**Hand-over after the visit to a panel builder for housing projects**

They need a one-pole miniature circuit breaker for final circuits in flats: 63 A, 230/400 V AC, curve C, breaking 4,500 A, to IEC 60898-1. They and two wholesalers would take 2,000,000 a year. Our works cost must stay under 2.50 euro.

**What it has to do**
- Carry 71 A (1.13 times rating) for an hour without tripping, trip within an hour at 91 A (1.45 times), and trip at once somewhere between 5 and 10 times rating.
- Trip even if someone holds the handle up.
- Show the true position of the contacts at the front, not just that of the handle.
- Open contacts at least 5 mm apart; 4 kV impulse.
- Lose no more than 10 W at 63 A, since the boards are full and warm (up to 40 °C around them).
- Switch with one finger: 15 N at most.
- Blow no hot gas toward the person at the front.

**What it has to fit**
- 35 mm rail, EN 60715, lips 1 mm thick. It snaps on, and comes off with a screwdriver.
- One module, 17.5 to 18 mm wide; front nose 45 mm high for the 46 mm panel window.
- At most 95 mm high and 90 mm deep, handle included at any position.
- Boards are shipped fully fitted. Allow 5 g shocks along the board, and at most 120 g a piece.
- Terminals at top and bottom for copper wire up to 25 mm², or a comb busbar pin 4 x 1.5 mm and 12 mm long. Fitters tighten to 2 N m. No finger may reach live metal.

Nobody will service it. A worn one is thrown away.

**Design reasoning**

## What the brief asks of the inside

One pole means one conductor in series, with no neutral to feed anything. Three loads size the parts:

- **63 A for years:** heat, and contact force that survives creep.
- **71 to 91 A:** a slow release that tells these two currents apart.
- **315 to 630 A and up to 4,500 A:** a fast release, then an arc to put out.

For the contacts I set my own floor: 5 N of force and 0.5 mm left for wear.

## Choices that fix the layout

| Choice | Taken | Weighed against it | Why the other loses |
|---|---|---|---|
| Sensing | Bimetal for overload, coil for short circuit | One coil with an oil dashpot | The same ampere-turns at 1.45 as at 7.5 times rating take 3.6 x 7.5 / 1.45 = 19 turns. At 3 mm pitch that is 57 mm, in a 45 mm nose |
| | | Electronics | No neutral to supply it, and a board costs too much at 2.50 euro |
| Break | One moving arm, one gap | Bridge with two gaps | Twice the silver and contact spring load, and a second arc chamber |
| Case | Two half shells, split at mid-width | Deep tub and flat lid | Terminal mouths and screw collars become closed holes, each needing a slide |
| Case material | Nylon, with ceramic beside the contacts | Thermoset throughout | Slower moulding; only the arc's side walls need the heat resistance |

The arc chamber lies at the rail side, the mechanism in the nose, the coil below the mechanism and the bimetal above the contacts. Two caps close the nose, so the seam doesn't cross its front, and of the case's moulds only the upper cap's needs a slide, for the window.

## Holding the contacts shut

A handle, a wire link and a carrier form a toggle, which stops 15° past dead centre. The carrier turns 13.6° until the contacts touch, then up to 10° more to load the contact spring.

- The spring (0.7 mm wire, 11.2 N/mm) gives about 25 N at 8.5 mm from the pivot. At the contact, 24.8 mm out, that is 25 x 8.5 / 24.8 = 8.6 N.
- Play takes an estimated 4.2° of the 10° and give 1.5°. That leaves 4.3°, or 24.8 x 0.075 = 1.9 mm of wipe.
- Link force: (8.6 x 24.8 + 15.5 x 3.5) / 8 = 33 N. I design for 35 N.

The green flag is part of the carrier, so it can't show OFF with the contacts closed.

## Letting go with a small push

The link pushes on a latch, not on the carrier itself. Its line passes about 1.1 mm beside the latch's pin, so the catch holds only 35 x 1.1 / 6.55 = 6 N. That force points at the trip lever's axis and doesn't turn the lever. Turning the lever by 6.3° clears the 0.8 mm overlap. The latch then folds and the carrier opens, whatever the handle does.

**Overload.** The blade, 0.6 x 6.8 mm, makes 0.11 µΩm x 23.5 mm / 4.1 mm² = 0.63 mΩ, or 2.5 W at 63 A. Release needs 3.2 to 3.5 mm at the tie bar: 1.5 free, 1 to 1.3 at the catch, depending on play, and 0.7 of give. The estimated bend is 1.8 mm at 71 A and 3 mm at 91 A. A calibration screw adds 0.8 to 1.1 mm, so that release comes at a bend of 2.4 mm, between the two. The screw sits in a steel frame brazed to the terminal plate, so its force doesn't creep away in plastic.

**Short circuit.** The coil has 3.6 turns of 2.8 mm wire. With a 4.5 mm plunger and a 3 mm gap, μ₀(NI)²A/2g² gives 1.4 N at 5 times rating and 5.8 N at 10 times, against a 2 N spring. A brass striker meets the lever 8 mm from its axis. The end of the stroke knocks the contact up to 1.4 mm open before the springs take over.

## Getting rid of the arc

The arc runs down two copper runners into ten steel plates at 2.3 mm pitch. With the runners that makes eleven gaps; at about 25 V each they oppose the supply with 275 V. Teeth in the shells stagger the outlets, so the arcs can't rejoin behind the plates. Gas leaves through two slots in the lower end, 2 x 1.5 x 14.4 = 43 mm².

## Terminals and rail

Each M5 screw draws a steel cage forward and clamps the wire behind a grooved copper plate. A tongue on the cage covers the space behind it, so a wire can't go in on the wrong side.

The rail clip's spring (7.0 N/mm, pressed in by 1.8 mm) grips with 13 N. A 120 g breaker at 5 g pulls with 6 N.

## Materials and processes at two million a year

| Pieces | Material | Process | What it asks of the shape |
|---|---|---|---|
| Base, cover, caps, handle | PA6 V0 | Injection moulding | Outer walls mostly 1.1 to 1.3 mm, 0.6° draft, ribs along the pull |
| Carrier, latch, trip lever, tie bar, coil tube | PBT-GF30 V0 | Injection moulding | Parting lines off the catch faces |
| Rail clip | Acetal | Injection moulding | Drawn flat |
| Terminal plates, fixed contact, moving contact, arc runner | Copper ETP | Progressive stamping | One thickness each |
| Coil | Copper ETP, enamelled | Wire winding | Ends pressed flat for brazing |
| Contact tip | AgSnO2 | Pressing and sintering | 4 x 5 x 0.8 mm, solid silver composite only where the contacts meet |
| Bimetal; its foot | Bimetal strip; stainless 304 | Blanking | Flat |
| Frame, yoke, arc plates, cages | Steel DC01 | Stamping | Cages are folded, tapped and case-hardened |
| Core, plunger; striker | Steel C10C; brass C260 | Cold heading | Round, no undercuts |
| Terminal screws | 23MnB4 | Cold heading, thread rolling | Class 8.8 |
| Link; springs | Stainless 304; spring steel (plunger spring 304) | Wire forming | Level legs |
| Chute cheeks | Vulcanised fibre | Die cutting | Wide webs |
| Arc shields | Steatite | Pressing and firing | One thickness |

Bought: six tubular rivets, two needle rollers, a grooved pin, the M3 calibration screw, and copper braid on the reel. The seal is epoxy.

## Assembly from one side

1. Braze frame, upper plate, foot and arc runner; weld on the bimetal. Weld the braid to the blade and to the moving contact while no plastic is near. Start the calibration screw.
2. Braze tip, fixed contact, coil and lower plate. Add the yoke and the filled coil tube; stake the core.
3. Press the arc plates into their cheeks. Put a cage and its screw on each terminal plate.
4. Lay the base flat. Add pins, one arc shield, the coil group, the arc stack and the caps.
5. Add carrier with latch and contact spring, the opening spring, then the bimetal group.
6. Add trip lever, tie bar, handle, link, second shield and clip, with their springs.
7. Fit the cover, set the rivets, calibrate under current and seal the screw.

## Check against the brief

- **Width 17.5 to 18, nose 45 mm:** met, 17.8 and 45.
- **Height 95 mm:** met, 85 on the rail and 87 with the clip pulled.
- **Depth 90 mm:** met, 81.3 with the handle at mid-swing.
- **120 g, 5 g shock:** met by calculation up and down the board, with about 100 g and 13 N of grip. Along the rail only friction and the neighbours hold it: to be tested.
- **Rail fit and removal:** met on a rail of 35.0 mm. A screwdriver draws the clip back 2.4 mm, and 2.1 mm frees it. A rail 0.3 mm wider, which EN 60715 allows, leaves no margin: the clip's travel must grow, and removal is then to be tested.
- **Gap 5 mm:** met, 5.8.
- **10 W:** about 6 W estimated; to be tested at 40 °C.
- **71 A, 91 A, 5 to 10 times, 4,500 A, 4 kV:** to be tested.
- **Trips with the handle held; true indication:** met by the latch and the carrier's flag.
- **15 N at the handle:** about 8 N estimated; to be tested.
- **Gas away from the front:** vents are at the lower end, but the case isn't gas-tight; to be tested.
- **Wire and comb pin:** the pin fits, 4 x 1.5 x 12 mm in a mouth of 7 x 6.5 mm, 12.4 mm deep. A round of 6.4 mm passes, and solid 25 mm² is 5.6 mm. Seven-strand wire is 3 x 2.13 = 6.4 mm, with nothing to spare: not met surely until cage and mouth open wider than 6.5 mm.
- **2 N m, finger safety:** to be tested.
- **2.50 euro:** not costed. Nylon, one small silver tip, rivets and one-sided assembly serve it, but pieces and labour must be priced before release.

Weak spots that stay open:

- **Creep:** after long warm service the wipe may fall to 0.7 mm and the contact force to 7.1 N. Release may then use 2.6 mm of the striker's 3 mm. Trials after heat ageing must confirm these figures; if they come out worse, the carrier needs stiffening.
- **Braid:** it runs at 63 / 6 = 10.5 A/mm² and bends tightly. Its push may take another 1.3 N off the contacts. Temperature-rise and endurance tests decide.
- **Catch:** with all play against it, the overlap falls from 0.8 to 0.55 mm. If it slips under shock or after wear, the latch's nose must reach further.

design.py (build123d, millimetres) builds the pieces and their assembly, and ends with product, the parts list, where each made piece names the folder of its shop programs. Its other words: bodies: what moves as one, the first standing still; joins: how the copies of a body hold; joints: a tree, each at 0 in the pose drawn; after: joints that move first; holds_by: the pair that keeps a setting, or hand, or load; stops: copies that meet at the end of a range; loops: pins that close a linkage; couples: gears, screws, belts and cables; followers: pushed along until they touch; springs: their two ends; cables: drawn only; order: each copy with the way it comes from, and how far; show: about six seconds of the product at work; stands: false if it is held, hung or bolted down; mounted: what a wall, door or bench holds; in_place: wound, tied or threaded where it sits; limbs: a latch, tab or flap that bends as part of its piece; yearly: how many are made in a year; spec: the ratings, loads, sizes and flows of such a product; tools: tool points with their payload; harnesses: wires and cables with their ends, holds and runs, cut to length. Part 1 of 2:

FILE: design.py
"""Miniature circuit breaker, one pole, C63, 230/400 V, 4.5 kA, standing OFF.

Pieces are drawn as they lie in the open base: X from the rail to the front, Y up from the middle, Z from the seam toward the cover.
"""
from functools import cache
from math import acos, atan2, cos, degrees, hypot, radians, sin, sqrt

from build123d import *


def polar(radius, angle, about=(0, 0)):
    return about[0] + radius * cos(radians(angle)), about[1] + radius * sin(radians(angle))


def turned(point, angle, about=(0, 0)):
    return polar(hypot(*point), bearing((0, 0), point) + angle, about)


def bearing(a, b):
    return degrees(atan2(b[1] - a[1], b[0] - a[0]))


def span(a, b):
    return hypot(b[0] - a[0], b[1] - a[1])


def corner(a, b, opposite):
    """The angle between sides a and b of a triangle."""
    return degrees(acos((a * a + b * b - opposite**2) / (2 * a * b)))


# Case
HALF, WALL, RIB, DRAFT, PLAY = 8.9, 1.3, 1.2, 0.6, 0.05
RUN = 0.1  # play a side in the moulded bearings
FLOOR = HALF - WALL
ROOT = FLOOR + 0.1  # ribs start inside the side wall
END, REAR_END, REAR, SHOULDER, SLOPE, RELIEF = 41, 39.7, -5.5, 39.5, 27, 0.6
BEYOND = END + 2
NOSE, FRONT, CAP_START, CAP_WALL = 22.5, 64.5, 43.7, 1.1  # nose 45 high for the DIN 43880 panel window
SEAT_X, SEAT_Y = FRONT - CAP_WALL - PLAY, NOSE - CAP_WALL - PLAY
BACK_IN, REAR_IN, NOSE_IN, LAP_IN, FRONT_IN = 2.3, -3, 20.1, 19.5, 62.1  # inner faces
CAP_RIBS, CAP_RIB_HALF, CAP_BARB = {1: 47.8, -1: 51.4}, 4, 0.9  # T-ribs of the upper and the lower cap
VENTS, VENT_W, VENT_HALF, LAP_H, LAP_TO = (1.3, 3.8), 1.5, 7.2, 5.5, 49.4
WINDOW, WINDOW_SIZE, WINDOW_BEVEL = (11.1, 3.8), (1.9, 2.6), 0.3
RAIL_TOP, RAIL_W, RAIL_SLOT, HOOK, FOOT = 17.7, 35, 1.1, 1.2, -20.5  # EN 60715 TH35 rail, centred on the nose
RIVET_D, RIVET_WALL, RIVET_HEAD, SINK_D, SINK, BOSS, SLEEVE, SLEEVE_H = 3, 0.3, 4, 4.5, 2.1, 3.3, 2.2, 5
SLEEVED = [(x, s * y) for x, y in ((8.5, 37.3), (38.2, 24.2)) for s in (1, -1)]
NOSE_RIVETS = [(60.2, s * 18.5) for s in (1, -1)]
PANEL = [(0.8, BEYOND), (0.8, 26, 2), (7.8, 26, 2), (7.8, -26, 2), (0.8, -26, 2), (0.8, -BEYOND), (33.5, -BEYOND), (33.5, -16, 1), (46.5, -16, 3),
         (50, -4.5, 8), (54.7, 1, 3), (54.7, 14, 2), (33.5, 14, 1), (33.5, BEYOND)]
PANEL_DEPTH = 0.2
GRIP_MARKS = [(x, s * y) for x, s in ((17.2, 1), (26.9, 1), (20.1, -1)) for y in (34.3, 36.4)]
NOTCH_X, NOTCH_Y, NOTCH_Z = (34.3, 38.3), 38.7, 5.9

# Terminals: 6.5 x 7 for 25 mm2 or a comb pin
TERMINAL_Y, COLLAR_D, COLLAR_BORE, COLLAR_H = 33, 9.5, 6.8, 1.8
PLATE_X, PLATE_T, PLATE_W, PLATE_R, OPENING, MOUTH_W = 23.75, 1.5, 6.8, 1.2, 6.5, 7
CAGE_T, CAGE_R, CAGE_H, CAGE_IN, CAGE_DEPTH = 1.5, 0.8, 8.5, 8.2, OPENING + PLATE_T + 0.1
CAGE_X = PLATE_X - PLATE_T / 2 - OPENING
TONGUE_L, TONGUE_W = 4.6, 4.8  # the cage's tongue shuts the mouth behind it to a slit of 1.9 at most
TONGUE_ROOT, TONGUE_RELIEF = CAGE_H / 2 - 0.8, 1  # it starts from a step in the edge, and so lies 2.2 deep, out of a finger's reach
GROOVE, PLATE_GROOVES, CAGE_GROOVES = (3.5, 0.6, 0.2), (-2.9, 0, 2.9), (-1.45, 1.45)  # coined across the clamping faces
CAGE_SIDE, CAGE_LAP, LAP_END = (CAGE_IN + CAGE_T) / 2, (CAGE_DEPTH + CAGE_T / 2, CAGE_DEPTH + 1.5 * CAGE_T + 0.02), 3.2
CAGE = [(CAGE_LAP[0], LAP_END), (CAGE_LAP[0], -CAGE_SIDE), (-CAGE_T / 2, -CAGE_SIDE), (-CAGE_T / 2, CAGE_SIDE), (CAGE_LAP[1], CAGE_SIDE), (CAGE_LAP[1], -CAGE_SIDE + 0.6)]
SCREW_D, SCREW_PITCH, SCREW_L, HEAD_D, HEAD_RIM, HEAD_H, RECESS, SLOT_W, SLOT_DEPTH = 5, 0.8, 12, 8, 1.7, 2.8, 2.2, 1, 1.1
BLANK_D, CAGE_RIBS, BUTTRESS = 4.5, (18.5, 29), (26.5, 24)
CROSS = [turned(p, a) for a in (0, 90, 180, 270) for p in ((2.3, -0.5), (2.3, 0.5), (1, 0.5), (0.5, 1))]

# Handle
HUB, CHEEK_R, DRUM_R, DRUM_HALF, DRUM_ROOM, HUB_R = (60.5, -8.5), 7.3, 6.1, 5.2, 4.8, 2.1
GAP, SWING, SEAL_R = 6.5, 42, 6.1  # the caps end GAP from the axis and stop the neck at SWING each way
NECK = GAP * cos(radians(SWING)) - (FRONT - HUB[0]) * sin(radians(SWING))
GRIP_FROM, GRIP_TO, GRIP_HALF = 8.3, 15.3, 6.9

# Toggle and latch, about PIVOT, as they stand latched when the contacts just touch
PIVOT, PIN_D, PIN_L, PIN_Z, LATCH_PIN_L, LATCH_PIN_Z, SLEEVE_D = (48.5, 6), 2, 15.8, (-7.85, 8.1), 10, -3.5, 4  # the needle rollers have end room
CRANK, PAST_CENTRE, LINK_ARM, LINK_ANGLE = 4.5, 15, 8, -3  # 35 N in the link; at the grip it takes 8 N to switch on and 5 N to switch off
LINK_D, LINK_Z, LINK_END = 1.6, 6.5, 2
OVERTRAVEL = 10  # what play and the give of the warm mouldings leave of these degrees is the contacts' wipe
RESET = 13  # at OFF the link draws the latch so many degrees back from the catch: 1.4, of which play takes 0.8
LATCH_ARM, LATCH_ANGLE = 3.8, 73  # the link pushes 1.1 beside the latch's pin: enough to turn it dry, and the catch takes a sixth of its force
LINK_EYE = polar(LINK_ARM, LINK_ANGLE)
LATCH_PIN = polar(LATCH_ARM, LATCH_ANGLE, LINK_EYE)
EYE_RESET = polar(-LATCH_ARM, LATCH_ANGLE + RESET, LATCH_PIN)
LINK_ON = turned(LINK_EYE, OVERTRAVEL, PIVOT)
CRANK_ANGLE = bearing(HUB, LINK_ON) + PAST_CENTRE - SWING  # from the grip
LINK_L = span(polar(CRANK, CRANK_ANGLE + SWING, HUB), LINK_ON)
CRANK_OFF = polar(CRANK, CRANK_ANGLE - SWING, HUB)
OPEN = bearing((0, 0), EYE_RESET) - bearing(PIVOT, CRANK_OFF) - corner(hypot(*EYE_RESET), span(PIVOT, CRANK_OFF), LINK_L)  # 14 degrees: a gap of 5.8
NOSE_R, CATCH_ANGLE = 6.55, 6.3  # the catch overlaps by 0.8, or 0.55 with all play against it
HAMMER = 7.2  # turned so far from the contact, just after the catch has let go, the trip lever's paddle strikes it
CATCH_R = sqrt(hypot(*LATCH_PIN) ** 2 - NOSE_R**2)
NOSE_ANGLE = bearing((0, 0), LATCH_PIN) - corner(hypot(*LATCH_PIN), CATCH_R, NOSE_R)
PEG_ARM, PEG_ANGLE, PEG_R = 3, -58, 0.7  # a peg under the latch ends its swing between two posts of the carrier
LATCH_PEG = polar(PEG_ARM, PEG_ANGLE - RESET, LATCH_PIN)


def latch_angle(handle):
    """How far the freed latch has swung when the carrier is open and the handle stands so far from OFF."""
    pin, crank = turned(LATCH_PIN, -OPEN, PIVOT), polar(CRANK, CRANK_ANGLE - SWING + handle, HUB)
    return round(bearing(pin, LINK_OFF) - bearing(pin, crank) + corner(span(pin, LINK_OFF), span(pin, crank), LINK_L), 1)


LINK_OFF = turned(EYE_RESET, -OPEN, PIVOT)
FREED = latch_angle(2 * SWING)
LATCH_SWING = max(latch_angle(a) for a in range(2 * SWING))  # a degree more, as the tripped handle falls back through dead centre
CARRIER_Z, LEVER_Z, LATCH_Z, HUB_Z, LEVER_HUB = (-4.5, -2.5), (2.5, 4.7), (2.9, 5.1), (-4.9, 5.6), 2.9
FLAG_R, FLAG_TOP, FLAG_ANGLES, VANE = (13.4, 14.5), 5.3, (14.5 + OPEN, 25.5 + OPEN), (13.8, 9, 23)
CONTACT_T, CONTACT_EDGE, SPRING_X, SEAT_TOP = 1.8, 2.2, -8.5, 11.4
CONTACT_EYE, CONTACT_HOLE = 3.6, SLEEVE_D + 0.15
CONTACT = [(-4.6, CONTACT_EDGE, 1), (SPRING_X + 1, CONTACT_EDGE), (SPRING_X + 1, 3.6, 0.6), (SPRING_X - 1, 3.6, 0.6), (SPRING_X - 1, CONTACT_EDGE),
           (-12.5, CONTACT_EDGE, 1), (-15, 3.9, 2), (-20, 3.9, 5), (-28.8, 2.8, 0.9), (-29.8, 1.2, 0.9), (-26, -1.7, 2.5), (-24, -1.7, 2),
           (-22.2, -0.4, 2), (-17, -0.4, 2), (-14, -CONTACT_EDGE, 2), (-4.6, -CONTACT_EDGE, 1), (-2.2, -CONTACT_EYE, 2), (CONTACT_EYE, -CONTACT_EYE, 3.5), (CONTACT_EYE, 1.5, 3.5)]
STOP = (-14, -4, -11.3, 0.02 - CONTACT_EDGE)  # the carrier's stop for contact and trip lever
REST = (11.5, -3)  # where the open carrier lies on the base, from the pivot
PADDLE, TIE_PEG = (-9.6, -6.4, -4.9), (-12, 1.5)  # on the trip lever
OPENER, OPENER_Z = (5, 2.7), -3.5  # the opening spring's foot, from the pivot

# Springs: wire, outside, active coils, free length, fitted length
OPENING_SPRING = (0.55, 4, 7, 14.5, NOSE_IN - PIVOT[1] - OPENER[1])
CONTACT_SPRING = (0.7, 4.2, 5, 9.4, 7.8)
# The coil's mean pull at 7.5 times the rated current starts the plunger against 2 N. At 10 times it is 8 N where the striker meets the lever, which takes 6
PLUNGER_SPRING = (0.3, 3.2, 7, 11.5, 6.8)
CLIP_SPRING = (0.55, 3.2, 7, 9.7, 8.5)  # 13 N on the rail, 21 N to lift the breaker off its hook
# Wound wire: wire, mean radius, pitch, turns, first leg, last leg
HANDLE_SPRING, HANDLE_SPRING_Z, HANDLE_PRELOAD = (0.4, 2.45, 0.5, 5.5, 8.4, 3.6), -6.2, 90
TRIP_SPRING, TRIP_SPRING_Z, TRIP_PRELOAD = (0.4, 3.3, 0.45, 2.5, 8.8, 6.5), 5, 40
COIL, COIL_AT, COIL_FLAT = (2.8, 4.8, 3, 3.625, 8, 8), (40.5, -15.5), 3  # 6 mm2

# Solenoid
YOKE_T, YOKE_W, YOKE_R, YOKE_END, YOKE_X, YOKE_Y = 1.2, 10, 0.6, 35.9, 48.1, (-18, -2.1)
YOKE = [(YOKE_END, YOKE_Y[0]), (YOKE_X, YOKE_Y[0]), (YOKE_X, YOKE_Y[1]), (YOKE_END, YOKE_Y[1])]
TUBE_D, TUBE_BORE, TUBE_Y, TUBE_FLOOR = 6.6, 4.9, PLAY - LAP_IN, 0.85
PLUNGER_D, PLUNGER_L, CORE_L, CORE_BORE, CORE_DEPTH, SPIGOT_D = 4.5, 7.2, 5.7, 3.5, 4.4, 4
STROKE = 3  # the catch lets go within 2; the end of the stroke knocks the contact 1.4 open
STRIKER_D, STRIKER_L, STRIKER_HEAD = 1.5, 10.8, (3.2, 0.6)
FLANGE_D, FLANGE_T, STAKE = 6.4, 0.8, (4.8, 0.4)  # the core is staked in the yoke
PLUNGER_Y = TUBE_Y + TUBE_FLOOR
STRIKER_Y = PLUNGER_Y + PLUNGER_L
TUBE_L = YOKE_Y[1] - YOKE_T / 2 - FLANGE_T - TUBE_Y
TUBE = [(0.75, 0), (TUBE_D / 2 - 0.16, 0), (TUBE_D / 2, TUBE_L), (TUBE_BORE / 2, TUBE_L), (TUBE_BORE / 2, TUBE_L + FLANGE_T - CORE_L), (TUBE_BORE / 2 - 0.09, TUBE_FLOOR), (0.75, TUBE_FLOOR)]

# Current path and arc chute: middle lines of the strips
STRIP_W, FIXED_T, FIXED_R, FIXED_Y, TIP, TIP_X = 11, 1.2, 1, 2.9, (4, 0.8, 5), 23.7
LOWER_TAB = COIL_AT[1] - (COIL[0] + PLATE_T) / 2
UPPER_TAB = COIL_AT[1] + COIL[2] * COIL[3] + (COIL[0] + FIXED_T) / 2
TAB_END = YOKE_END - 1.5  # clear of the yoke, which would bridge the coil
RUNNER_END = -17
FIXED = [(TAB_END, UPPER_TAB), (30.2, UPPER_TAB), (30.2, FIXED_Y), (16, FIXED_Y), (27.9, -4.5), (27.9, RUNNER_END)]
# Bimetal with a copper interlayer, 0.11 microohm m and 19e-6 / K: at the tie bar it bends 1.8 at 1.13 times the rated current, 2.4 at 1.3 and 3 (HEAT degrees) at 1.45.
# Release takes 1.5 of free travel, 1 at the catch and 0.7 of give; the calibration screw, drawn at its start, is driven on until it has made up the odd 0.8
BIMETAL_X, BIMETAL_ROOT, BIMETAL_Y, BIMETAL_T, BIMETAL_MARK, HEAT = (0.5, 33.6), 5, 21.2, 0.6, 1.5, 6.2
HEEL_END, BIMETAL_FOOT_T = -0.7, 0.5
HEEL_Y = BIMETAL_Y + BIMETAL_T + BIMETAL_FOOT_T + PLATE_T / 2
FRAME_X, FRAME_Y, FRAME_T, FRAME_W, FRAME_R = (-2.4, 21.5), 25.75, 1.5, 13, 0.8
UPPER_PLATE = [(PLATE_X, 39), (PLATE_X, FRAME_Y - PLATE_T / 2), (13, FRAME_Y - PLATE_T / 2), (BIMETAL_ROOT, HEEL_Y), (HEEL_END, HEEL_Y)]
LOWER_PLATE = [(PLATE_X, -39), (PLATE_X, -25.2), (29.8, -25.2), (29.8, LOWER_TAB), (TAB_END, LOWER_TAB)]
TAB_FROM = -22.5  # the lower plate widens here to take the coil's end
RUNNER_T, RUNNER_R, RUNNER_WIDENS, RUNNER_SLOT = 0.8, 1.6, 17.8, (19.9, 8.4)  # its forked end straddles the bimetal and lies on the frame
RUNNER = [(2.8, RUNNER_END), (2.8, 2), (17.5, 11), (17.5, FRAME_Y - RUNNER_T / 2), (12, FRAME_Y - RUNNER_T / 2)]
ARC_COUNT, ARC_PITCH, ARC_T, ARC_L, ARC_HALF, ARC_TAB, CHUTE, FIBRE_T, FIBRE_L = 10, 2.3, 0.8, 13.5, 6.6, 4, (15.25, -12.25), 0.8, 23.8
ARC_XS = [(i - (ARC_COUNT - 1) / 2) * ARC_PITCH for i in range(ARC_COUNT)]
SHIELD, SHIELD_Z = [(2.8, -2.8), (26.9, -2.8), (26.9, 15.3), (25.6, 17), (15, 17), (2.8, 7)], (5.6, 7.55)
SHIELD_PEGS, SHIELD_PEG_R = [(24.3, 0.3), (13, 12.3)], 1.2
TIE_X, TIE_T, TIE_POST, TIE_TRAVEL, TIE_FOOT, TIE_LEG, TIE_TRACK = 32.5, 1.5, 1.5, 3.6, 2.7, -1.2, 9
TIE_Y = turned(TIE_PEG, OVERTRAVEL, PIVOT)[1] - 1.15 - TIE_POST, BIMETAL_Y + BIMETAL_T + PLAY + TIE_POST
ADJUST_X, ADJUST_D, ADJUST_PITCH, ADJUST_L, WELL = 1, 3, 0.5, 8, (30, 33.3)  # the screw, tapped in the frame, bends the heel down by up to 1.2 and so lifts the bimetal's tip by 1.7
ADJUST_Y = HEEL_Y + PLATE_T / 2 + ADJUST_L
EXHAUST_WALL = [(21.5, -28), (22.7, -28), (22.7, -24.1), (28.7, -24.1, 1.2), (28.7, RUNNER_END - 0.4), (27.5, RUNNER_END - 0.4), (27.5, -22.9), (21.5, -22.9)]
# The wall between arc chamber and mechanism; its slot guides the moving contact
BARRIER, GUIDE = [(18.4, 17.5), (26, 17.5), (27.4, 15.6), (28.6, 15.6), (28.6, 16), (26.6, 18.7), (18.4, 18.7)], (27.4, 4.4, 28.6, 15.9)
# Seats in the shells: place, direction, thickness and width of the strip, play a side, and the side of a lone prong. Only contact face and frame sit closely
FORK_H = 1.5
FORKS = [((28, FIXED_Y), 90, FIXED_T, STRIP_W, PLAY, 0), ((FIXED[1][0], 0.2), 0, FIXED_T, STRIP_W, 0.2, -1), ((FIXED[-1][0], -11), 0, FIXED_T, STRIP_W, 0.15, 1),
         *[((x, FRAME_Y + FRAME_T / 2), 90, FRAME_T, FRAME_W, PLAY, 0) for x in (-1.2, 20.5)], ((RUNNER[0][0], -3.9), 0, RUNNER_T, STRIP_W, 0.2, 1),
         *[((YOKE_X, y), 0, YOKE_T, YOKE_W, 0.2, 0) for y in (-14, -6)], ((38.5, YOKE_Y[0]), 90, YOKE_T, YOKE_W, 0.1, -1), ((45.3, YOKE_Y[1]), 90, YOKE_T, YOKE_W, 0.1, 1),
         ((LOWER_PLATE[2][0], -21.2), 0, PLATE_T, STRIP_W, 0.35, 1)]
# Braid of bare, soft 0.05 strands from bimetal to moving contact: mm2, across, free length
BRAID_MM2, BRAID_D, BRAID_L = 6, 3.4, 24.5
# Its lug, 7 mm2, stands on the contact's eye and is bent toward the cover, away from the opening spring
LUG_X, LUG_W, LUG_BEND, LUG_ANGLE, LUG_L, LUG_R, LUG_CORNER = -0.2, 4, 6.35, 30, 6.7, 1.5, 1.2
LUG = [(0, 0), (LUG_BEND, 0), polar(LUG_L, LUG_ANGLE, (LUG_BEND, 0))]
# Its ends are compacted to 4 x 1.6 and lapped 4 under the blade and on the lug: place, heading, and lean toward the cover
BLADE_WELD = (28.5, BIMETAL_Y - 0.8, -1.4), -55, 20  # this end is cranked, so that the hot blade doesn't lift the braid against the rivet's boss
LUG_WELD = (LUG_X + 1, *turned((LUG_L - 2, CONTACT_T / 2 + 1.4), LUG_ANGLE, LUG[1])), 178, 12
BRAID_SAG = (40, 15, 4.6)
BRAID_GAP, SEAT_H, SEAT_BEVEL = (12, 20), 2.2, 2.6  # it passes a gap in the tie bar's track, and the bevelled seat of the contact spring swings under it
# Rail clip
CLIP_X, CLIP_HALF, CLIP_TAIL, CLIP_REACH, CLIP_TRAVEL, CLIP_PEG, CLIP_SPRING_X = (-3.1, -0.1), 5, -42.4, 1.5, 2.4, (-23.5, -21.7), 1.65
CLIP_Y = RAIL_TOP - RAIL_W + 0.6  # the rail pushes the clip's shoulder back by 0.6, so that it is gripped


def outline(points):
    """A flat face through corners (x, y) or (x, y, radius)."""
    with BuildSketch() as sketch:
        with BuildLine():
            Polyline([p[:2] for p in points], close=True)
        make_face()
        for x, y, radius in (p for p in points if len(p) == 3):
            fillet(sketch.vertices().sort_by_distance((x, y, 0))[0], radius)
    return sketch.sketch


def block(x0, y0, x1, y1):
    return outline([(x0, y0), (x1, y0), (x1, y1), (x0, y1)])


def disc(centre, radius):
    with BuildSketch() as sketch:
        with Locations(centre):
            Circle(radius)
    return sketch.sketch


def oblong(centre, length, width):
    with BuildSketch() as sketch:
        with Locations(centre):
            SlotOverall(length, width)
    return sketch.sketch


def rise(z0, z1, *sketches, mode=Mode.ADD, draft=DRAFT):
    """Extrudes the sketches from z0 to z1 into the part being built, narrowing by the draft."""
    solids = [Solid.extrude(face.moved(Pos(Z=z0)), (0, 0, z1 - z0)) for sketch in sketches for face in sketch.faces()]
    if draft:
        start = Plane((0, 0, z0), z_dir=(0, 0, z1 - z0))
        solids = [s.draft([f for f in s.faces() if abs(f.normal_at().Z) < 0.5], start, draft) for s in solids]
    add(solids, mode=mode)


def sink(z0, z1, *sketches, draft=DRAFT):
    rise(z0, z1, *sketches, mode=Mode.SUBTRACT, draft=draft)


def strip(path, thickness, width, radius):
    """Strip of one width, bent along its middle line."""
    with BuildPart() as part:
        with BuildLine() as line:
            FilletPolyline(path, radius=radius + thickness / 2)
        with BuildSketch(Plane(path[0], x_dir=(0, 0, 1), z_dir=Vector(path[1]) - Vector(path[0]))):
            Rectangle(width, thickness)
        sweep(path=line.wire())
    return part.part


def lathe(profile):
    """A round piece about Z from its (radius, z) corners."""
    with BuildPart() as part:
        with BuildSketch(Plane.XZ):
            add(outline(profile))
        revolve(axis=Axis.Z)
    return part.part


def notch(end):
    """Where a terminal shield hooks in."""
    sink(HALF, NOTCH_Z, block(NOTCH_X[0], end * NOTCH_Y, NOTCH_X[1], end * BEYOND))


def rivet_holes():
    sink(HALF, HALF - SINK, *[disc(at, SINK_D / 2) for at in SLEEVED + NOSE_RIVETS])
    sink(HALF - SINK, 0, *[disc(at, RIVET_D / 2 + 0.12) for at in SLEEVED + NOSE_RIVETS])


@cache
def shell_body():
    """The outside of a half shell, before it is hollowed."""
    def end(s):
        relief = [(27.7, -END), (28.2, RELIEF - END), (32.7, RELIEF - END), (32.9, -END)] if s < 0 else []
        return [(REAR, s * REAR_END, 0.8), (4, s * REAR_END, 5), (11, s * END, 10), (23.2, s * END), (24.7, s * (END + 1.4), 1.1), (26.2, s * END), *relief,
                (SHOULDER, s * END, 0.8), (SHOULDER, s * SLOPE), (CAP_START, s * NOSE), (CAP_START, s * SEAT_Y), (SEAT_X, s * SEAT_Y, 0.7)]

    hook = [(REAR, RAIL_TOP - HOOK, 0.5), (-RAIL_SLOT, RAIL_TOP - HOOK), (-RAIL_SLOT, RAIL_TOP), (0, RAIL_TOP)]  # fixed hook for the TH35 rail
    with BuildPart() as body:
        with BuildSketch(mode=Mode.PRIVATE) as side:
            add(outline([*hook, (0, FOOT), (-3.9, FOOT, 1), (REAR, FOOT - 2.2, 1.5), *end(-1), *end(1)[::-1]]))
            add(disc(HUB, CHEEK_R) & block(HUB[0], HUB[1] - GAP + PLAY, 70, HUB[1] + GAP - PLAY))
            add(disc((REAR - 1.4, 30.4), 2.2), mode=Mode.SUBTRACT)
        rise(0, HALF, side.sketch)
        fillet(body.edges().group_by(Axis.Z)[-1], 0.25)
        with Locations(*[Pos(SHOULDER - 0.5, s * TERMINAL_Y) * Rot(Y=90) for s in (1, -1)]):
            top = COLLAR_H + 0.5
            add(lathe([(0, 0), (COLLAR_D / 2, 0), (COLLAR_D / 2 - 0.1, top, 0.6), (0, top)]))
        split(bisect_by=Plane.XY, keep=Keep.TOP)
        cheek = disc(HUB, CHEEK_R + 0.1) & (block(0, -NOSE, SEAT_X + 0.1, 0) + block(0, HUB[1] - GAP, FRONT + 5, HUB[1] + GAP))
        sink(HALF - PANEL_DEPTH, HALF, outline(PANEL), cheek, draft=0)
        sink(HALF, HALF - 0.45, *[oblong(at, 7.6, 1.2) for at in GRIP_MARKS], disc(HUB, 3.05) - disc(HUB, 2.2), draft=0)
        with Locations(Pos(30.5, -34.5, HALF + 1.4) * Rot(X=90)):  # groove at the lower end
            add(lathe([(0, -2), (2, -2, 1.95), (2, 8), (0, 8)]), mode=Mode.SUBTRACT)
        rivet_holes()
        for s in (1, -1):
            notch(s)
    return body.part


def fork(thick, wide, play, side):
    """Prongs with a lead-in that take a strip by its edge."""
    top, slot = wide / 2 - FORK_H, thick / 2 + play
    with BuildPart() as part:
        rise(ROOT, top, block(-slot - RIB * (side <= 0), -RIB / 2, slot + RIB * (side >= 0), RIB / 2))
        sink(wide / 2 + PLAY, top, block(-slot, -RIB, slot, RIB), draft=0)
        sink(top, top + 0.8, block(-slot - 0.4, -RIB, slot + 0.4, RIB), draft=30)
    return part.part


@cache
def shell_half():
    """What base and cover share."""
    top, front, (nose_x, nose_y) = END - WALL, SHOULDER - WALL, NOSE_RIVETS[0]
    room = [(BACK_IN, FOOT), (4.6, FOOT), (4.6, -32), (3.4, -33.2), (1.2, -33.2), (1.2, WALL - REAR_END), (4, WALL - REAR_END), (11, -top), (27, -top), (28, RELIEF - top), (front, RELIEF - top),
            SLEEVED[3], (41.3, -LAP_IN), (LAP_TO, -LAP_IN), (LAP_TO, -NOSE_IN), (nose_x, -NOSE_IN), (FRONT_IN, -nose_y), (FRONT_IN, -7), (65.3, -6.8), (65.3, -5.4), (63.2, -2.9), (FRONT_IN, -1.2),
            (FRONT_IN, nose_y), (nose_x, NOSE_IN), (42, NOSE_IN), SLEEVED[2], (front, top), (11, top), (4, REAR_END - WALL), (REAR_IN, REAR_END - WALL), (REAR_IN, RAIL_TOP + BACK_IN), (BACK_IN, RAIL_TOP + BACK_IN)]
    cage_in, cage_out, cage_back = TERMINAL_Y - CAGE_H / 2 - 0.2, TERMINAL_Y + CAGE_H / 2 + 0.2, CAGE_X - CAGE_T - 0.2
    tongue_end, tongue_in, spring_end = CAGE_X - TONGUE_L - 0.2, TERMINAL_Y + TONGUE_ROOT + 0.2, CLIP_PEG[0] - CLIP_SPRING[4]
    with BuildPart() as half:
        add(shell_body())
        sink(0, FLOOR, outline(room), disc(HUB, 5.2), block(CLIP_X[0] - 0.1, WALL - REAR_END, 0, CLIP_PEG[1]), block(-1, spring_end, 3.4, CLIP_PEG[1]))
        for s in (1, -1):  # rivet bosses and terminal pocket of each end
            inside = outline([(x, s * y) for x, y in ((0, 0), (47.5, 0), (47.5, 18), (front + 0.7, SLOPE), (front + 0.7, top + 0.4), (0, top + 0.4))])
            rise(ROOT, 0, *[disc(at, BOSS) & inside for at in SLEEVED if s * at[1] > 0], disc((nose_x, s * nose_y), 2.4))
            rise(ROOT, HALF - SINK - RIB, disc((nose_x, s * nose_y), 3.1) & block(0, 0.4 - SEAT_Y, SEAT_X - 0.4, SEAT_Y - 0.4))
            pocket = [(cage_back - RIB, cage_in - RIB), (front + 0.4, cage_in - RIB), (front + 0.4, cage_in), (cage_back, cage_in), (cage_back, cage_out), (CAGE_X, cage_out),
                      (CAGE_X, top + 0.4), (10, top + 0.4), (11, tongue_in - 1), (cage_back - RIB, tongue_in - 1)]
            rise(ROOT, 0, outline([(x, s * y) for x, y in pocket]), block(PLATE_X + PLATE_T / 2 + 0.1, s * cage_out, PLATE_X + PLATE_T / 2 + WALL, s * (top + 0.6)))
            rise(ROOT, CAGE_IN / 2 + CAGE_T + 0.15, block(cage_back - 0.5, s * TERMINAL_Y - 0.5, front + 0.4, s * TERMINAL_Y + 0.5))  # the cage slides on it
            rise(ROOT, NOTCH_Z - RIB, block(NOTCH_X[0] - RIB, s * cage_out, front + 0.6, s * (top + 0.5)))
            sink(0, FLOOR, block(tongue_end, s * tongue_in, cage_back - RIB, s * (top - 0.3)))  # room for the cage's tongue
            sink(0, TONGUE_W / 2 + 0.3, block(cage_back - RIB - 0.3, s * (tongue_in + PLAY), CAGE_X + 0.5, s * (tongue_in + CAGE_R + CAGE_T + PLAY)))
            notch(s)
            sink(0, NOTCH_Z + PLAY, block(NOTCH_X[0] + 0.2, s * (NOTCH_Y + 0.1), NOTCH_X[1] - 0.3, s * (top + PLAY)))
            sink(0, MOUTH_W / 2, block(CAGE_X + PLAY, s * (cage_out + 0.5), CAGE_X + OPENING, s * BEYOND))  # for the wire, or a comb pin 4 x 1.5
            # Ribs that take the tightening torque from the cage, and a lug that takes the screwdriver's push from the plate
            rise(ROOT, CAGE_IN / 2, *[block(x, s * cage_out, x + RIB, s * (top + 0.5)) for x in CAGE_RIBS], block(BUTTRESS[0], s * BUTTRESS[1], BUTTRESS[0] + RIB, s * (cage_in - 0.5)))
            rise(ROOT, TONGUE_W / 2 + 0.25, block(PLATE_X - PLATE_T / 2 - WALL, s * cage_out, PLATE_X - PLATE_T / 2 - PLAY, s * (top + 0.5)))
            sink(0, PLATE_W / 2 + PLAY, block(PLATE_X - PLATE_T / 2 - 0.3, s * (SLOPE - 0.3), PLATE_X + PLATE_T / 2 + 0.3, s * (cage_in + 0.5)), draft=4)
            sink(0, CAP_RIB_HALF + PLAY, block(CAP_RIBS[s] - RIB / 2 - PLAY, s * (NOSE_IN - 0.2), CAP_RIBS[s] + RIB / 2 + PLAY, s * NOSE))
            with Locations(Pos(SHOULDER, s * TERMINAL_Y) * Rot(Y=90)):  # the collar keeps the screw's head, out of a finger's reach
                add(lathe([(0, -2), (HEAD_D / 2 + 0.15, -2), (HEAD_D / 2 + 0.15, -1.1), (COLLAR_BORE / 2, -0.8), (COLLAR_BORE / 2, 3), (0, 3)]), mode=Mode.SUBTRACT)
        rivet_holes()
        # Up to the seam: exhaust wall, arc barrier, and the wall with the well that shuts off the calibration screw
        well = [(REAR_IN - 0.3, WELL[0]), (cage_back - 0.5, WELL[0]), (cage_back - 0.5, WELL[0] + RIB), (ADJUST_X + 2.6, WELL[0] + RIB), (ADJUST_X + 2.6, WELL[1]),
                (ADJUST_X - 2.6, WELL[1]), (ADJUST_X - 2.6, WELL[0] + RIB), (REAR_IN - 0.3, WELL[0] + RIB)]
        rise(ROOT, 0, outline(EXHAUST_WALL), outline(BARRIER), outline(well))
        rise(ROOT, CONTACT_T / 2 + 0.25, block(*GUIDE))
        # Forks for the strips, a low frame for the chute, a rib under the clip spring, the handle's boss
        add([Pos(*at) * Rot(Z=across) * fork(*sizes) for at, across, *sizes in FORKS])
        x0, y0, x1, y1 = CHUTE[0] - FIBRE_L / 2 - PLAY, CHUTE[1] - ARC_L / 2 - PLAY, CHUTE[0] + FIBRE_L / 2 + PLAY, CHUTE[1] + ARC_L / 2 + PLAY
        rise(ROOT, SHIELD_Z[0], block(x0 - RIB, FOOT - 0.2, x1 + RIB, y1 + RIB))
        sink(SHIELD_Z[0] - 0.1, FLOOR, block(x0, y0, x1, y1), draft=0)
        rise(ROOT, CLIP_SPRING[1] / 2 + 0.1, block(CLIP_SPRING_X - 0.5, spring_end - 0.5, CLIP_SPRING_X + 0.5, CLIP_PEG[1] + 0.5))
        rise(ROOT, DRUM_HALF + 0.2, disc(HUB, HUB_R))
        # Openings: drum, flag, clip, two gas vents, calibration screw, sealing wire
        sink(0, DRUM_HALF + 0.2, block(FRONT_IN - 0.2, HUB[1] - GAP - RIB, FRONT + 5, HUB[1] + GAP + RIB))
        sink(0, FLAG_TOP + 0.3, block(FRONT_IN - 0.2, 4, FRONT, 16))
        sink(0, CLIP_HALF + 0.2, block(CLIP_X[0] - 0.1, -BEYOND, 0, FOOT + 0.5))
        sink(0, VENT_HALF, *[block(x, -BEYOND, x + VENT_W, -38) for x in VENTS])
        with Locations(Pos(ADJUST_X, WELL[0] - 0.5) * Rot(X=-90)):
            Cylinder(ADJUST_D / 2 + 0.1, 14, align=(Align.CENTER, Align.CENTER, Align.MIN), mode=Mode.SUBTRACT)
        sink(0, HALF, disc(polar(SEAL_R, 0, HUB), 0.6), draft=0)
    return half.part


def laps(grow):
    """Tongues of the base along the rail side and under the yoke, which lengthen the creepage path through the seam."""
    outer, inner, end = 1.3 - grow, BACK_IN - PLAY + 2 * grow, WELL[1] + 1.5 + grow
    rear, ahead = REAR_IN - 0.9 - grow, REAR_IN - PLAY + 2 * grow
    high, low, (x, y) = 2 * grow - LAP_IN - PLAY, -LAP_IN - 0.85 - grow, SLEEVED[3]
    return (outline([(outer, -20.8 - grow), (inner, -20.8 - grow), (inner, RAIL_TOP + inner), (ahead, RAIL_TOP + inner), (ahead, end), (rear, end), (rear, RAIL_TOP + outer), (outer, RAIL_TOP + outer)]),
            outline([(x + 1.1 - 2 * grow, y + 1.5), (41.35 - 2 * grow, high), (LAP_TO + 2 * grow, high), (LAP_TO + 2 * grow, low), (41.8 + grow, low), (x + 1.8 + grow, y + 1 - grow)]))


def baffle(first):
    """Teeth behind every other gap of the arc chute: base and cover stagger the outlets, so that the split arcs can't join again."""
    xs, y = [BACK_IN - 0.3, *[CHUTE[0] + x for x in ARC_XS], FIXED[-1][0]], CHUTE[1] - ARC_L / 2 - 0.1
    return [block(a, y - 2, b, y) for a, b in zip(xs[first::2], xs[first + 1::2])]


@cache
def make_base():
    x, rest, foot = PIVOT[0] + OPENER[0], (PIVOT[0] + REST[0], PIVOT[1] + REST[1]), TIE_FOOT / 2 + 0.15
    with BuildPart() as base:
        add(shell_half().mirror(Plane.XY))
        rise(0, LAP_H, *laps(0))
        rise(0, SLEEVE_H, *[disc(at, SLEEVE) for at in SLEEVED])
        sink(0, LAP_H, *[disc(at, RIVET_D / 2 + PLAY) for at in SLEEVED], draft=0)
        rise(-ROOT, 0, *baffle(0))
        rise(-ROOT, SHIELD_Z[1] - 0.4, *[disc(at, SHIELD_PEG_R) for at in SHIELD_PEGS])  # both arc shields sit on these
        rise(-ROOT, -SHIELD_Z[0], *[block(TIE_X + s * foot, TIE_LEG, TIE_X + s * (foot + RIB), SLOPE + 0.5) for s in (1, -1)])  # track of the tie bar's feet
        rise(-ROOT, OPENER_Z + 2, block(x - 3.3, 18, x - 2.1, 20.6), block(x + 2.1, 18, x + 5.5, 20.6) - disc(NOSE_RIVETS[0], SINK_D / 2))  # opening spring's seat
        rise(-ROOT, OPENER_Z - 2.1, block(x - 2.5, 18, x + 2.5, 20.6))
        rise(-ROOT, CARRIER_Z[1], block(rest[0] - 2, rest[1] - 1.8, FRONT_IN + 0.4, rest[1]))  # the carrier's stop
        rise(-ROOT, -3, disc((HUB[0] - 7.2, HUB[1] - HANDLE_SPRING[1] - HANDLE_SPRING[0] / 2 - 1), 1))  # handle spring's post, beside the drum
        rise(-ROOT, HUB_Z[0] - 0.2, disc(PIVOT, 2.6))
        sink(0, PIN_Z[0], disc(HUB, PIN_D / 2), disc(PIVOT, PIN_D / 2), draft=0)
    return base.part


@cache
def make_cover():
    x, track = PIVOT[0] + OPENER[0], TIE_T / 2 + 0.15
    with BuildPart() as cover:
        add(shell_half())
        sink(0, LAP_H + 0.2, *laps(0.1))
        sink(0, SLEEVE_H + 0.2, *[disc(at, SLEEVE + PLAY) for at in SLEEVED])
        rise(ROOT, 0, *baffle(1))
        rise(ROOT, SHIELD_Z[0], *[block(TIE_X + s * track, TIE_TRACK, TIE_X + s * (track + WALL), SLOPE + 0.5) for s in (1, -1)])  # track of the tie bar's arm
        sink(SHIELD_Z[0], SHIELD_Z[0] + 1, block(TIE_X - track - 0.6, TIE_TRACK - 1, TIE_X + track + 0.6, SLOPE), draft=32)
        sink(SHIELD_Z[0], FLOOR, block(TIE_X - track, BRAID_GAP[0], TIE_X + track + 2 * WALL, BRAID_GAP[1]), draft=20)  # the braid passes here
        rise(ROOT, 0, block(x - 0.7, 18, x + 0.7, 20.6))  # keeps the opening spring in its seat, clear of the braid's lug
        rise(0, OPENER_Z + 2.1, block(x - 0.6, 18.1, x + 0.6, 19.9))
        rise(ROOT, HUB_Z[1] + 0.2, disc(PIVOT, 2.6))
        rise(ROOT, 6.6, disc(PIVOT, TRIP_SPRING[1] + 0.6))  # keeps the trip spring on the lever's hub
        for at, z in ((HUB, DRUM_HALF + 0.2), (PIVOT, HUB_Z[1] + 0.2)):
            sink(z, PIN_Z[1], disc(at, PIN_D / 2), draft=0)
            sink(z, z + 0.4, disc(at, PIN_D / 2 + 0.35), draft=45)
    return cover.part


def cap(edge, rib, hooked):
    """An angle over the nose from CAP_START round to edge. The shells trap its T-rib; its lip shuts the gap to the drum, and may hook behind the front wall."""
    x, y, head, back = FRONT - CAP_WALL, NOSE - CAP_WALL, NOSE_IN - PLAY, FRONT_IN - PLAY
    tee = [(RIB / 2, y + 0.5), (RIB / 2, head), (RIB / 2 + CAP_BARB, head), (RIB / 2 + CAP_BARB, head - 1)]
    hook = [(back, edge + 1), (back, edge + 2.8), (back - RIB, edge + 2.8)] if hooked else [(back - RIB, edge + 1)]
    with BuildPart() as part:
        for s in (1, -1):
            rise(0, s * HALF, outline([(CAP_START + PLAY, y), (x, y, 0.7), (x, edge), (FRONT, edge), (FRONT, NOSE, 0.8), (CAP_START + PLAY, NOSE)]))
            rise(0, s * CAP_RIB_HALF, outline([*[(rib + u, v) for u, v in tee], *[(rib - u, v) for u, v in tee[::-1]]]))
            rise(0, s * (DRUM_HALF + 0.1), outline([(x + 0.5, edge + PLAY), (x + 0.5, edge + 1), *hook, (back - RIB, edge - 0.1), (back + 0.6, edge - 0.45), (x - 0.2, edge + PLAY)]))
        sides = part.edges().group_by(Axis.Z)
        fillet(sides[0] + sides[-1], 0.25)
    return part.part


def window():
    with BuildPart() as hole:
        for grow, depth, taper in ((0, CAP_WALL + 0.3, 3), (WINDOW_BEVEL + 0.1, WINDOW_BEVEL + 0.2, 45)):
            with BuildSketch(Plane.YZ.offset(FRONT + 0.1)):
                with Locations(WINDOW):
                    Rectangle(WINDOW_SIZE[0] + 2 * grow, WINDOW_SIZE[1] + 2 * grow)
            extrude(amount=-depth, taper=taper)
    return hole.part


def make_upper_cap():
    with BuildPart() as part:
        add(cap(HUB[1] + GAP, CAP_RIBS[1], hooked=True))
        add(window(), mode=Mode.SUBTRACT)
    return part.part


def make_lower_cap():
    return cap(GAP - HUB[1], CAP_RIBS[-1], hooked=False)


def make_handle():
    crank = polar(CRANK, CRANK_ANGLE)
    peg = turned((-2.9, HANDLE_SPRING[1] + HANDLE_SPRING[0] / 2 + 0.7), SWING)
    with BuildPart() as handle:
        with BuildSketch(mode=Mode.PRIVATE) as drum:
            Circle(DRUM_R)
            add(block(0, -NECK, GRIP_FROM + 1, NECK))
            add(disc(polar(SEAL_R, SWING), 0.9), mode=Mode.SUBTRACT)  # groove for a sealing wire
        for s in (1, -1):
            rise(0, s * DRUM_HALF, drum.sketch)
            rise(0, s * GRIP_HALF, outline([(GRIP_FROM, -NECK, 0.6), (GRIP_TO, -NECK, 2), (GRIP_TO, NECK, 2), (GRIP_FROM, NECK, 0.6)]))
        sides = handle.edges().group_by(Axis.Z)
        fillet(sides[0] + sides[-1], 0.5)
        for s in (1, -1):
            rise(0, s * (GRIP_HALF - 1), *[disc((x, y * (NECK - 0.25)), 0.4) for x in (10.2, 12.6) for y in (1, -1)], draft=0.5)  # grip ribs
            sink(s * GRIP_HALF, 0, oblong((11.9, 0), 4.6, 2.1))
            sink(s * DRUM_HALF, s * 0.7, disc((0, 0), DRUM_ROOM) - disc(polar(SEAL_R, SWING), 1.9), block(5.9, -1, GRIP_FROM - 0.2, 1))  # coring
            rise(s * 0.6, s * DRUM_HALF, disc((0, 0), HUB_R))
        rise(0.6, DRUM_HALF, disc(crank, 2) & disc((0, 0), DRUM_R - 0.3))
        rise(0.6, DRUM_HALF, Rot(Z=CRANK_ANGLE) * block(0, -RIB, CRANK, RIB))  # a spoke leads the link's push into the hub
        rise(-0.6, -DRUM_HALF, disc(peg, 0.7))
        sink(-DRUM_HALF, DRUM_HALF, disc((0, 0), PIN_D / 2 + RUN), draft=0)
        sink(DRUM_HALF, LINK_END - 0.4, disc(crank, LINK_D / 2 + RUN), draft=0)
    return handle.part


def make_link():
    """Of hard-drawn wire."""
    with BuildPart() as link:
        with BuildLine(Plane.XZ) as path:
            FilletPolyline((0, LINK_END), (0, LINK_Z), (LINK_L, LINK_Z), (LINK_L, LATCH_Z[0] + PLAY), radius=LINK_D)
        with BuildSketch(Plane.XY.offset(LINK_END)):
            Circle(LINK_D / 2)
        sweep(path=path.wire())
    return link.part


def make_carrier():
    """Carries contact, latch and trip lever, and the green flag that fills the window only while the contacts are open."""
    low, high = CARRIER_Z
    seat = CONTACT_EDGE + CONTACT_SPRING[4]
    flag = (disc((0, 0), FLAG_R[1]) - disc((0, 0), FLAG_R[0])) & outline([(0, 0), *[polar(20, a) for a in FLAG_ANGLES]])
    x, y = OPENER
    tang = [turned(p, OPEN) for p in ((x + 2.3, y), (x + 0.9, y), (x + 0.9, y + 1.5), (x - 0.9, y + 1.5), (x - 0.9, y), (x - 2.3, y))]
    left, right = SPRING_X - 2.2, SPRING_X + 2.2
    plate = outline([STOP[:2], (2.5, STOP[1], 3), turned((6, REST[1]), OPEN), turned(REST, OPEN), polar(FLAG_R[1] - 0.5, FLAG_ANGLES[0] - 1), polar(FLAG_R[1] - 0.5, FLAG_ANGLES[1]),
                     polar(2, 110, LATCH_PIN), *tang, (-2.5, 4, 1), (-2.5, 5.5), (right + 1.2, SEAT_TOP), (left - 1.2, SEAT_TOP), (left - 1.2, 3), (STOP[0], 0)])
    web = outline([(0, -2.4), (7, -0.8), (10.2, 1.4, 1), LATCH_PIN, (7, 3.4), (0, 2)])
    with BuildPart() as carrier:
        rise(low, high, plate, disc(LATCH_PIN, 2.2), draft=0)
        # A pad toward the spring's seat, a deep web toward the latch's pin and a ring behind the hub keep the plate from twisting
        rise(high, -1.3, (plate & block(STOP[0], STOP[1], 0, SEAT_TOP)) - block(left, CONTACT_EDGE - 0.4, right, seat), draft=0)
        rise(high, -CONTACT_T / 2 - 0.1, disc((0, 0), 3.3), web, draft=0)
        rise(high, 1.1, web - disc((0, 0), CONTACT_EYE + 0.4))
        rise(low, -6.4, web + (disc((0, 0), 4.6) & plate) - disc((0, 0), 2.8))
        rise(low, FLAG_TOP, flag)
        rise(low, HUB_Z[0], disc((0, 0), 3.3), draft=0)
        rise(high, HUB_Z[1], disc((0, 0), SLEEVE_D / 2), draft=0)
        rise(high, LATCH_Z[0] - 0.1, disc(LATCH_PIN, 2.2))
        apart = corner(PEG_ARM, PEG_ARM, 2 * PEG_R)
        rise(low, LATCH_Z[0] - 0.1, *[Pos(*LATCH_PIN) * Rot(Z=a) * oblong((PEG_ARM - 0.8, 0), 1.6 + 2 * PEG_R, 2 * PEG_R) for a in (PEG_ANGLE + apart, PEG_ANGLE - LATCH_SWING - apart)])
        rise(high, SEAT_H, outline([(left - 1.2, 7.5), (left, 7.5), (left, seat), (right, seat), (right, 7.5), (right + 1.2, 7.5), (right + 1.2, SEAT_TOP), (left - 1.2, SEAT_TOP)]))
        with Locations(Pos(left - 1.2, seat, SEAT_H) * Rot(Y=45)):
            Box(SEAT_BEVEL * sqrt(2), 6, SEAT_BEVEL * sqrt(2), mode=Mode.SUBTRACT)
        rise(high, LEVER_Z[1], block(*STOP))
        rise(high, FLOOR - 0.25, disc((-5, TRIP_SPRING[1] + TRIP_SPRING[0] / 2 + 0.92), 1))  # trip spring's post
        sink(HUB_Z[0], HUB_Z[1], disc((0, 0), PIN_D / 2 + RUN), draft=0)
        sink(LATCH_PIN_Z, LATCH_Z[0], disc(LATCH_PIN, PIN_D / 2 - 0.01), draft=0)
    return carrier.part

def make_latch():
    """Red: its vane stands behind the window while the contacts are closed."""
    with BuildPart() as latch:
        with BuildSketch(mode=Mode.PRIVATE) as plate:
            add(outline([LATCH_PIN, polar(CATCH_R + 0.25, NOSE_ANGLE + 14), polar(CATCH_R, NOSE_ANGLE), polar(CATCH_R + 1.8, NOSE_ANGLE + 1.8), polar(1, -30, LATCH_PEG),
                         polar(VANE[0], VANE[1]), polar(VANE[0], VANE[2])]))
            add([disc(LATCH_PIN, 2.1), disc(LINK_EYE, 1.7)])
        rise(*LATCH_Z, plate.sketch, draft=0)
        rise(LATCH_Z[0], 1.4, disc(LATCH_PEG, PEG_R), draft=0)
        rise(LATCH_Z[1], FLOOR - 0.2, disc(LATCH_PIN, 2.1))
        sink(LATCH_Z[0], LATCH_PIN_Z + LATCH_PIN_L + RUN, disc(LATCH_PIN, PIN_D / 2 + RUN), disc(LINK_EYE, LINK_D / 2 + RUN), draft=0)
    return latch.part


def make_trip_lever():
    """The striker hits its paddle, which frees the latch and then knocks the contact open; the tie bar draws its rear peg."""
    far, near, under = PADDLE
    paddle = outline([(far, under), (near, under), *[turned((x, -CONTACT_EDGE), HAMMER) for x in (near - 0.35, far - 0.35)]])
    with BuildPart() as lever:
        with BuildSketch(mode=Mode.PRIVATE) as plate:
            add(outline([(0, -2.7), polar(10, NOSE_ANGLE - 16), polar(10, NOSE_ANGLE + 10), (0, 2)]) & disc((0, 0), CATCH_R - PLAY))
            add(disc(turned(LATCH_PIN, CATCH_ANGLE), NOSE_R), mode=Mode.SUBTRACT)  # the latch's nose rides on this hollow once it is free
            add(outline([(0, 1), (-8, 1, 2), (-11.5, 2.8, 1), (-13.4, 2.8, 1), (-13.4, -CONTACT_EDGE, 0.5), (far - 0.2, -CONTACT_EDGE),
                         (far - 0.2, under), (near + 0.2, under), (-3, -CONTACT_EDGE), (0, -CONTACT_EDGE)]))
            Circle(LEVER_HUB)
        rise(*LEVER_Z, plate.sketch, draft=0)
        rise(LEVER_Z[0], -1, paddle)
        rise(LEVER_Z[0], CONTACT_T / 2 + 0.1, disc((0, 0), LEVER_HUB), draft=0)
        rise(LEVER_Z[1], HUB_Z[1], disc((0, 0), LEVER_HUB), draft=0)
        rise(LEVER_Z[1], FLOOR - 0.25, disc(TIE_PEG, 1), disc((-8, -TRIP_SPRING[1] - TRIP_SPRING[0] / 2 - 0.7), 0.7), draft=0)
        sink(0, HUB_Z[1], disc((0, 0), SLEEVE_D / 2 + RUN), draft=0)
    return lever.part


def contact_corners(lug, *radius):
    """The moving contact in the flat, with its lug so long."""
    left, right = LUG_X - LUG_W / 2, LUG_X + LUG_W / 2
    return [*CONTACT, (right, 3.3, 1), (right, lug, *radius), (left, lug, *radius), (left, CONTACT_EYE, 1)]


def make_moving_contact():
    with BuildPart() as contact:
        add(Plane.YZ.offset(LUG_X) * strip(LUG, CONTACT_T, LUG_W, LUG_R))
        fillet(contact.faces().sort_by(Axis.Y)[-1].edges().sort_by(SortBy.LENGTH)[:2], LUG_CORNER)
        rise(-CONTACT_T / 2, CONTACT_T / 2, outline(contact_corners(LUG_BEND - LUG_R)), draft=0)
        sink(-CONTACT_T, CONTACT_T, disc((0, 0), CONTACT_HOLE / 2), draft=0)
    return contact.part


def make_tie_bar():
    """Drawn flat, X across the case. It stands on two legs astride bimetal and contact; the bimetal draws one leg, and the finger the trip lever."""
    edge, arm, (finger, top) = FLOOR - 0.15, LEVER_Z[1] + 0.3, TIE_Y
    with BuildPart() as bar:
        rise(-TIE_T / 2, TIE_T / 2, block(-edge, TIE_LEG, edge, top) - outline([(-HALF, TIE_LEG + TIE_POST), (arm, TIE_LEG + TIE_POST, 0.8), (arm, top - TIE_POST, 0.8), (-HALF, top - TIE_POST)]), draft=0)
        rise(-TIE_FOOT / 2, TIE_FOOT / 2, *[block(-edge, y, RIB - edge, y + TIE_POST) for y in (TIE_LEG, top - TIE_POST)], draft=0)
        rise(-TIE_T / 2, TIE_X - PIVOT[0] - TIE_PEG[0] - 1.3, block(arm, finger, edge, finger + TIE_POST))
    return bar.part


def make_clip():
    """Sprung catch for the TH35 rail, drawn flat: X across the case, Z toward the front."""
    back, face = CLIP_X
    with BuildPart() as clip:
        rise(back, face, outline([(-CLIP_HALF, CLIP_Y), (-CLIP_HALF, CLIP_TAIL, 1), (CLIP_HALF, CLIP_TAIL, 1), (CLIP_HALF, CLIP_Y)]), draft=0)
        rise(-RAIL_SLOT, REAR + 0.1, block(-CLIP_HALF, FOOT + CLIP_TRAVEL - 0.03, CLIP_HALF, CLIP_Y + CLIP_REACH))
        with BuildSketch(Plane.YZ):  # lead-in
            Polygon((CLIP_Y + CLIP_REACH, -2.6), (CLIP_Y - 1, REAR + 0.1), (CLIP_Y - 1, -7), (CLIP_Y + 3, -7), (CLIP_Y + 3, -2.6), align=None)
        extrude(amount=CLIP_HALF + 1, both=True, mode=Mode.SUBTRACT)
        rise(face, 3.2, block(-1.5, CLIP_PEG[0], 1.5, CLIP_PEG[1]))
        sink(back, face, block(-3, CLIP_TAIL + 1.2, 3, CLIP_TAIL + 2.8), draft=0)  # for a screwdriver
        sink(back, back + 1.4, block(-3.5, -37.5, 3.5, -23), draft=0)
    return clip.part


def serrate(end):
    """Grooves in a terminal plate's clamping face."""
    with Locations(*[(PLATE_X - PLATE_T / 2, end * TERMINAL_Y + y) for y in PLATE_GROOVES]):
        Box(2 * GROOVE[2], GROOVE[1], GROOVE[0], mode=Mode.SUBTRACT)


def make_upper_plate():
    with BuildPart() as plate:
        add(strip(UPPER_PLATE, PLATE_T, PLATE_W, PLATE_R))
        serrate(1)
    return plate.part


def make_lower_plate():
    with BuildPart() as plate:
        add(strip(LOWER_PLATE, PLATE_T, STRIP_W, PLATE_R))
        for s in (1, -1):
            sink(s * PLATE_W / 2, s * STRIP_W, block(20, -42, 35, TAB_FROM), draft=0)
        serrate(-1)
    return plate.part


def make_frame():
    """Lies on the upper plate and holds the calibration screw, whose force so stays in metal."""
    with BuildPart() as frame:
        with BuildSketch():
            with Locations((FRAME_X[0], 0)):
                RectangleRounded(FRAME_X[1] - FRAME_X[0], FRAME_W, FRAME_R, align=(Align.MIN, Align.CENTER))
            with Locations((ADJUST_X, 0)):
                Circle(ADJUST_D / 2, mode=Mode.SUBTRACT)
        extrude(amount=FRAME_T)
    return frame.part


def make_fixed_contact():
    """Tab for the coil, contact face, horn and front arc runner."""
    return strip(FIXED, FIXED_T, STRIP_W, FIXED_R)


def make_runner():
    with BuildPart() as runner:
        add(strip(RUNNER, RUNNER_T, FRAME_W, RUNNER_R))
        for s in (1, -1):
            sink(s * STRIP_W / 2, s * FRAME_W, block(0, -END, 20, RUNNER_WIDENS), draft=0)
        sink(-RUNNER_SLOT[1] / 2, RUNNER_SLOT[1] / 2, block(0, RUNNER_SLOT[0], 20, END), draft=0)
    return runner.part


def make_tip():
    with BuildPart() as tip:
        Box(*TIP)
        fillet(tip.edges().filter_by(Axis.Y), 0.5)
    return tip.part


def bimetal_corners():
    length, half = BIMETAL_X[1] - BIMETAL_X[0], PLATE_W / 2
    return [(0, -half, 0.5), (length, -half, 0.5), (length, half, 0.5), (BIMETAL_MARK, half), (0, half - BIMETAL_MARK)]


def make_bimetal():
    """The cut corner lets it into the welding jig only the right way up."""
    with BuildPart() as blade:
        with BuildSketch(Plane.XZ):
            add(outline(bimetal_corners()))
        extrude(amount=-BIMETAL_T)
    return blade.part


def make_bimetal_foot():
    """Brazed under the heel beforehand, so that the blade is spot welded steel to steel and takes no brazing heat."""
    with BuildPart() as foot:
        with BuildSketch():
            RectangleRounded(BIMETAL_ROOT - HEEL_END, PLATE_W, 0.5)
        extrude(amount=BIMETAL_FOOT_T)
    return foot.part
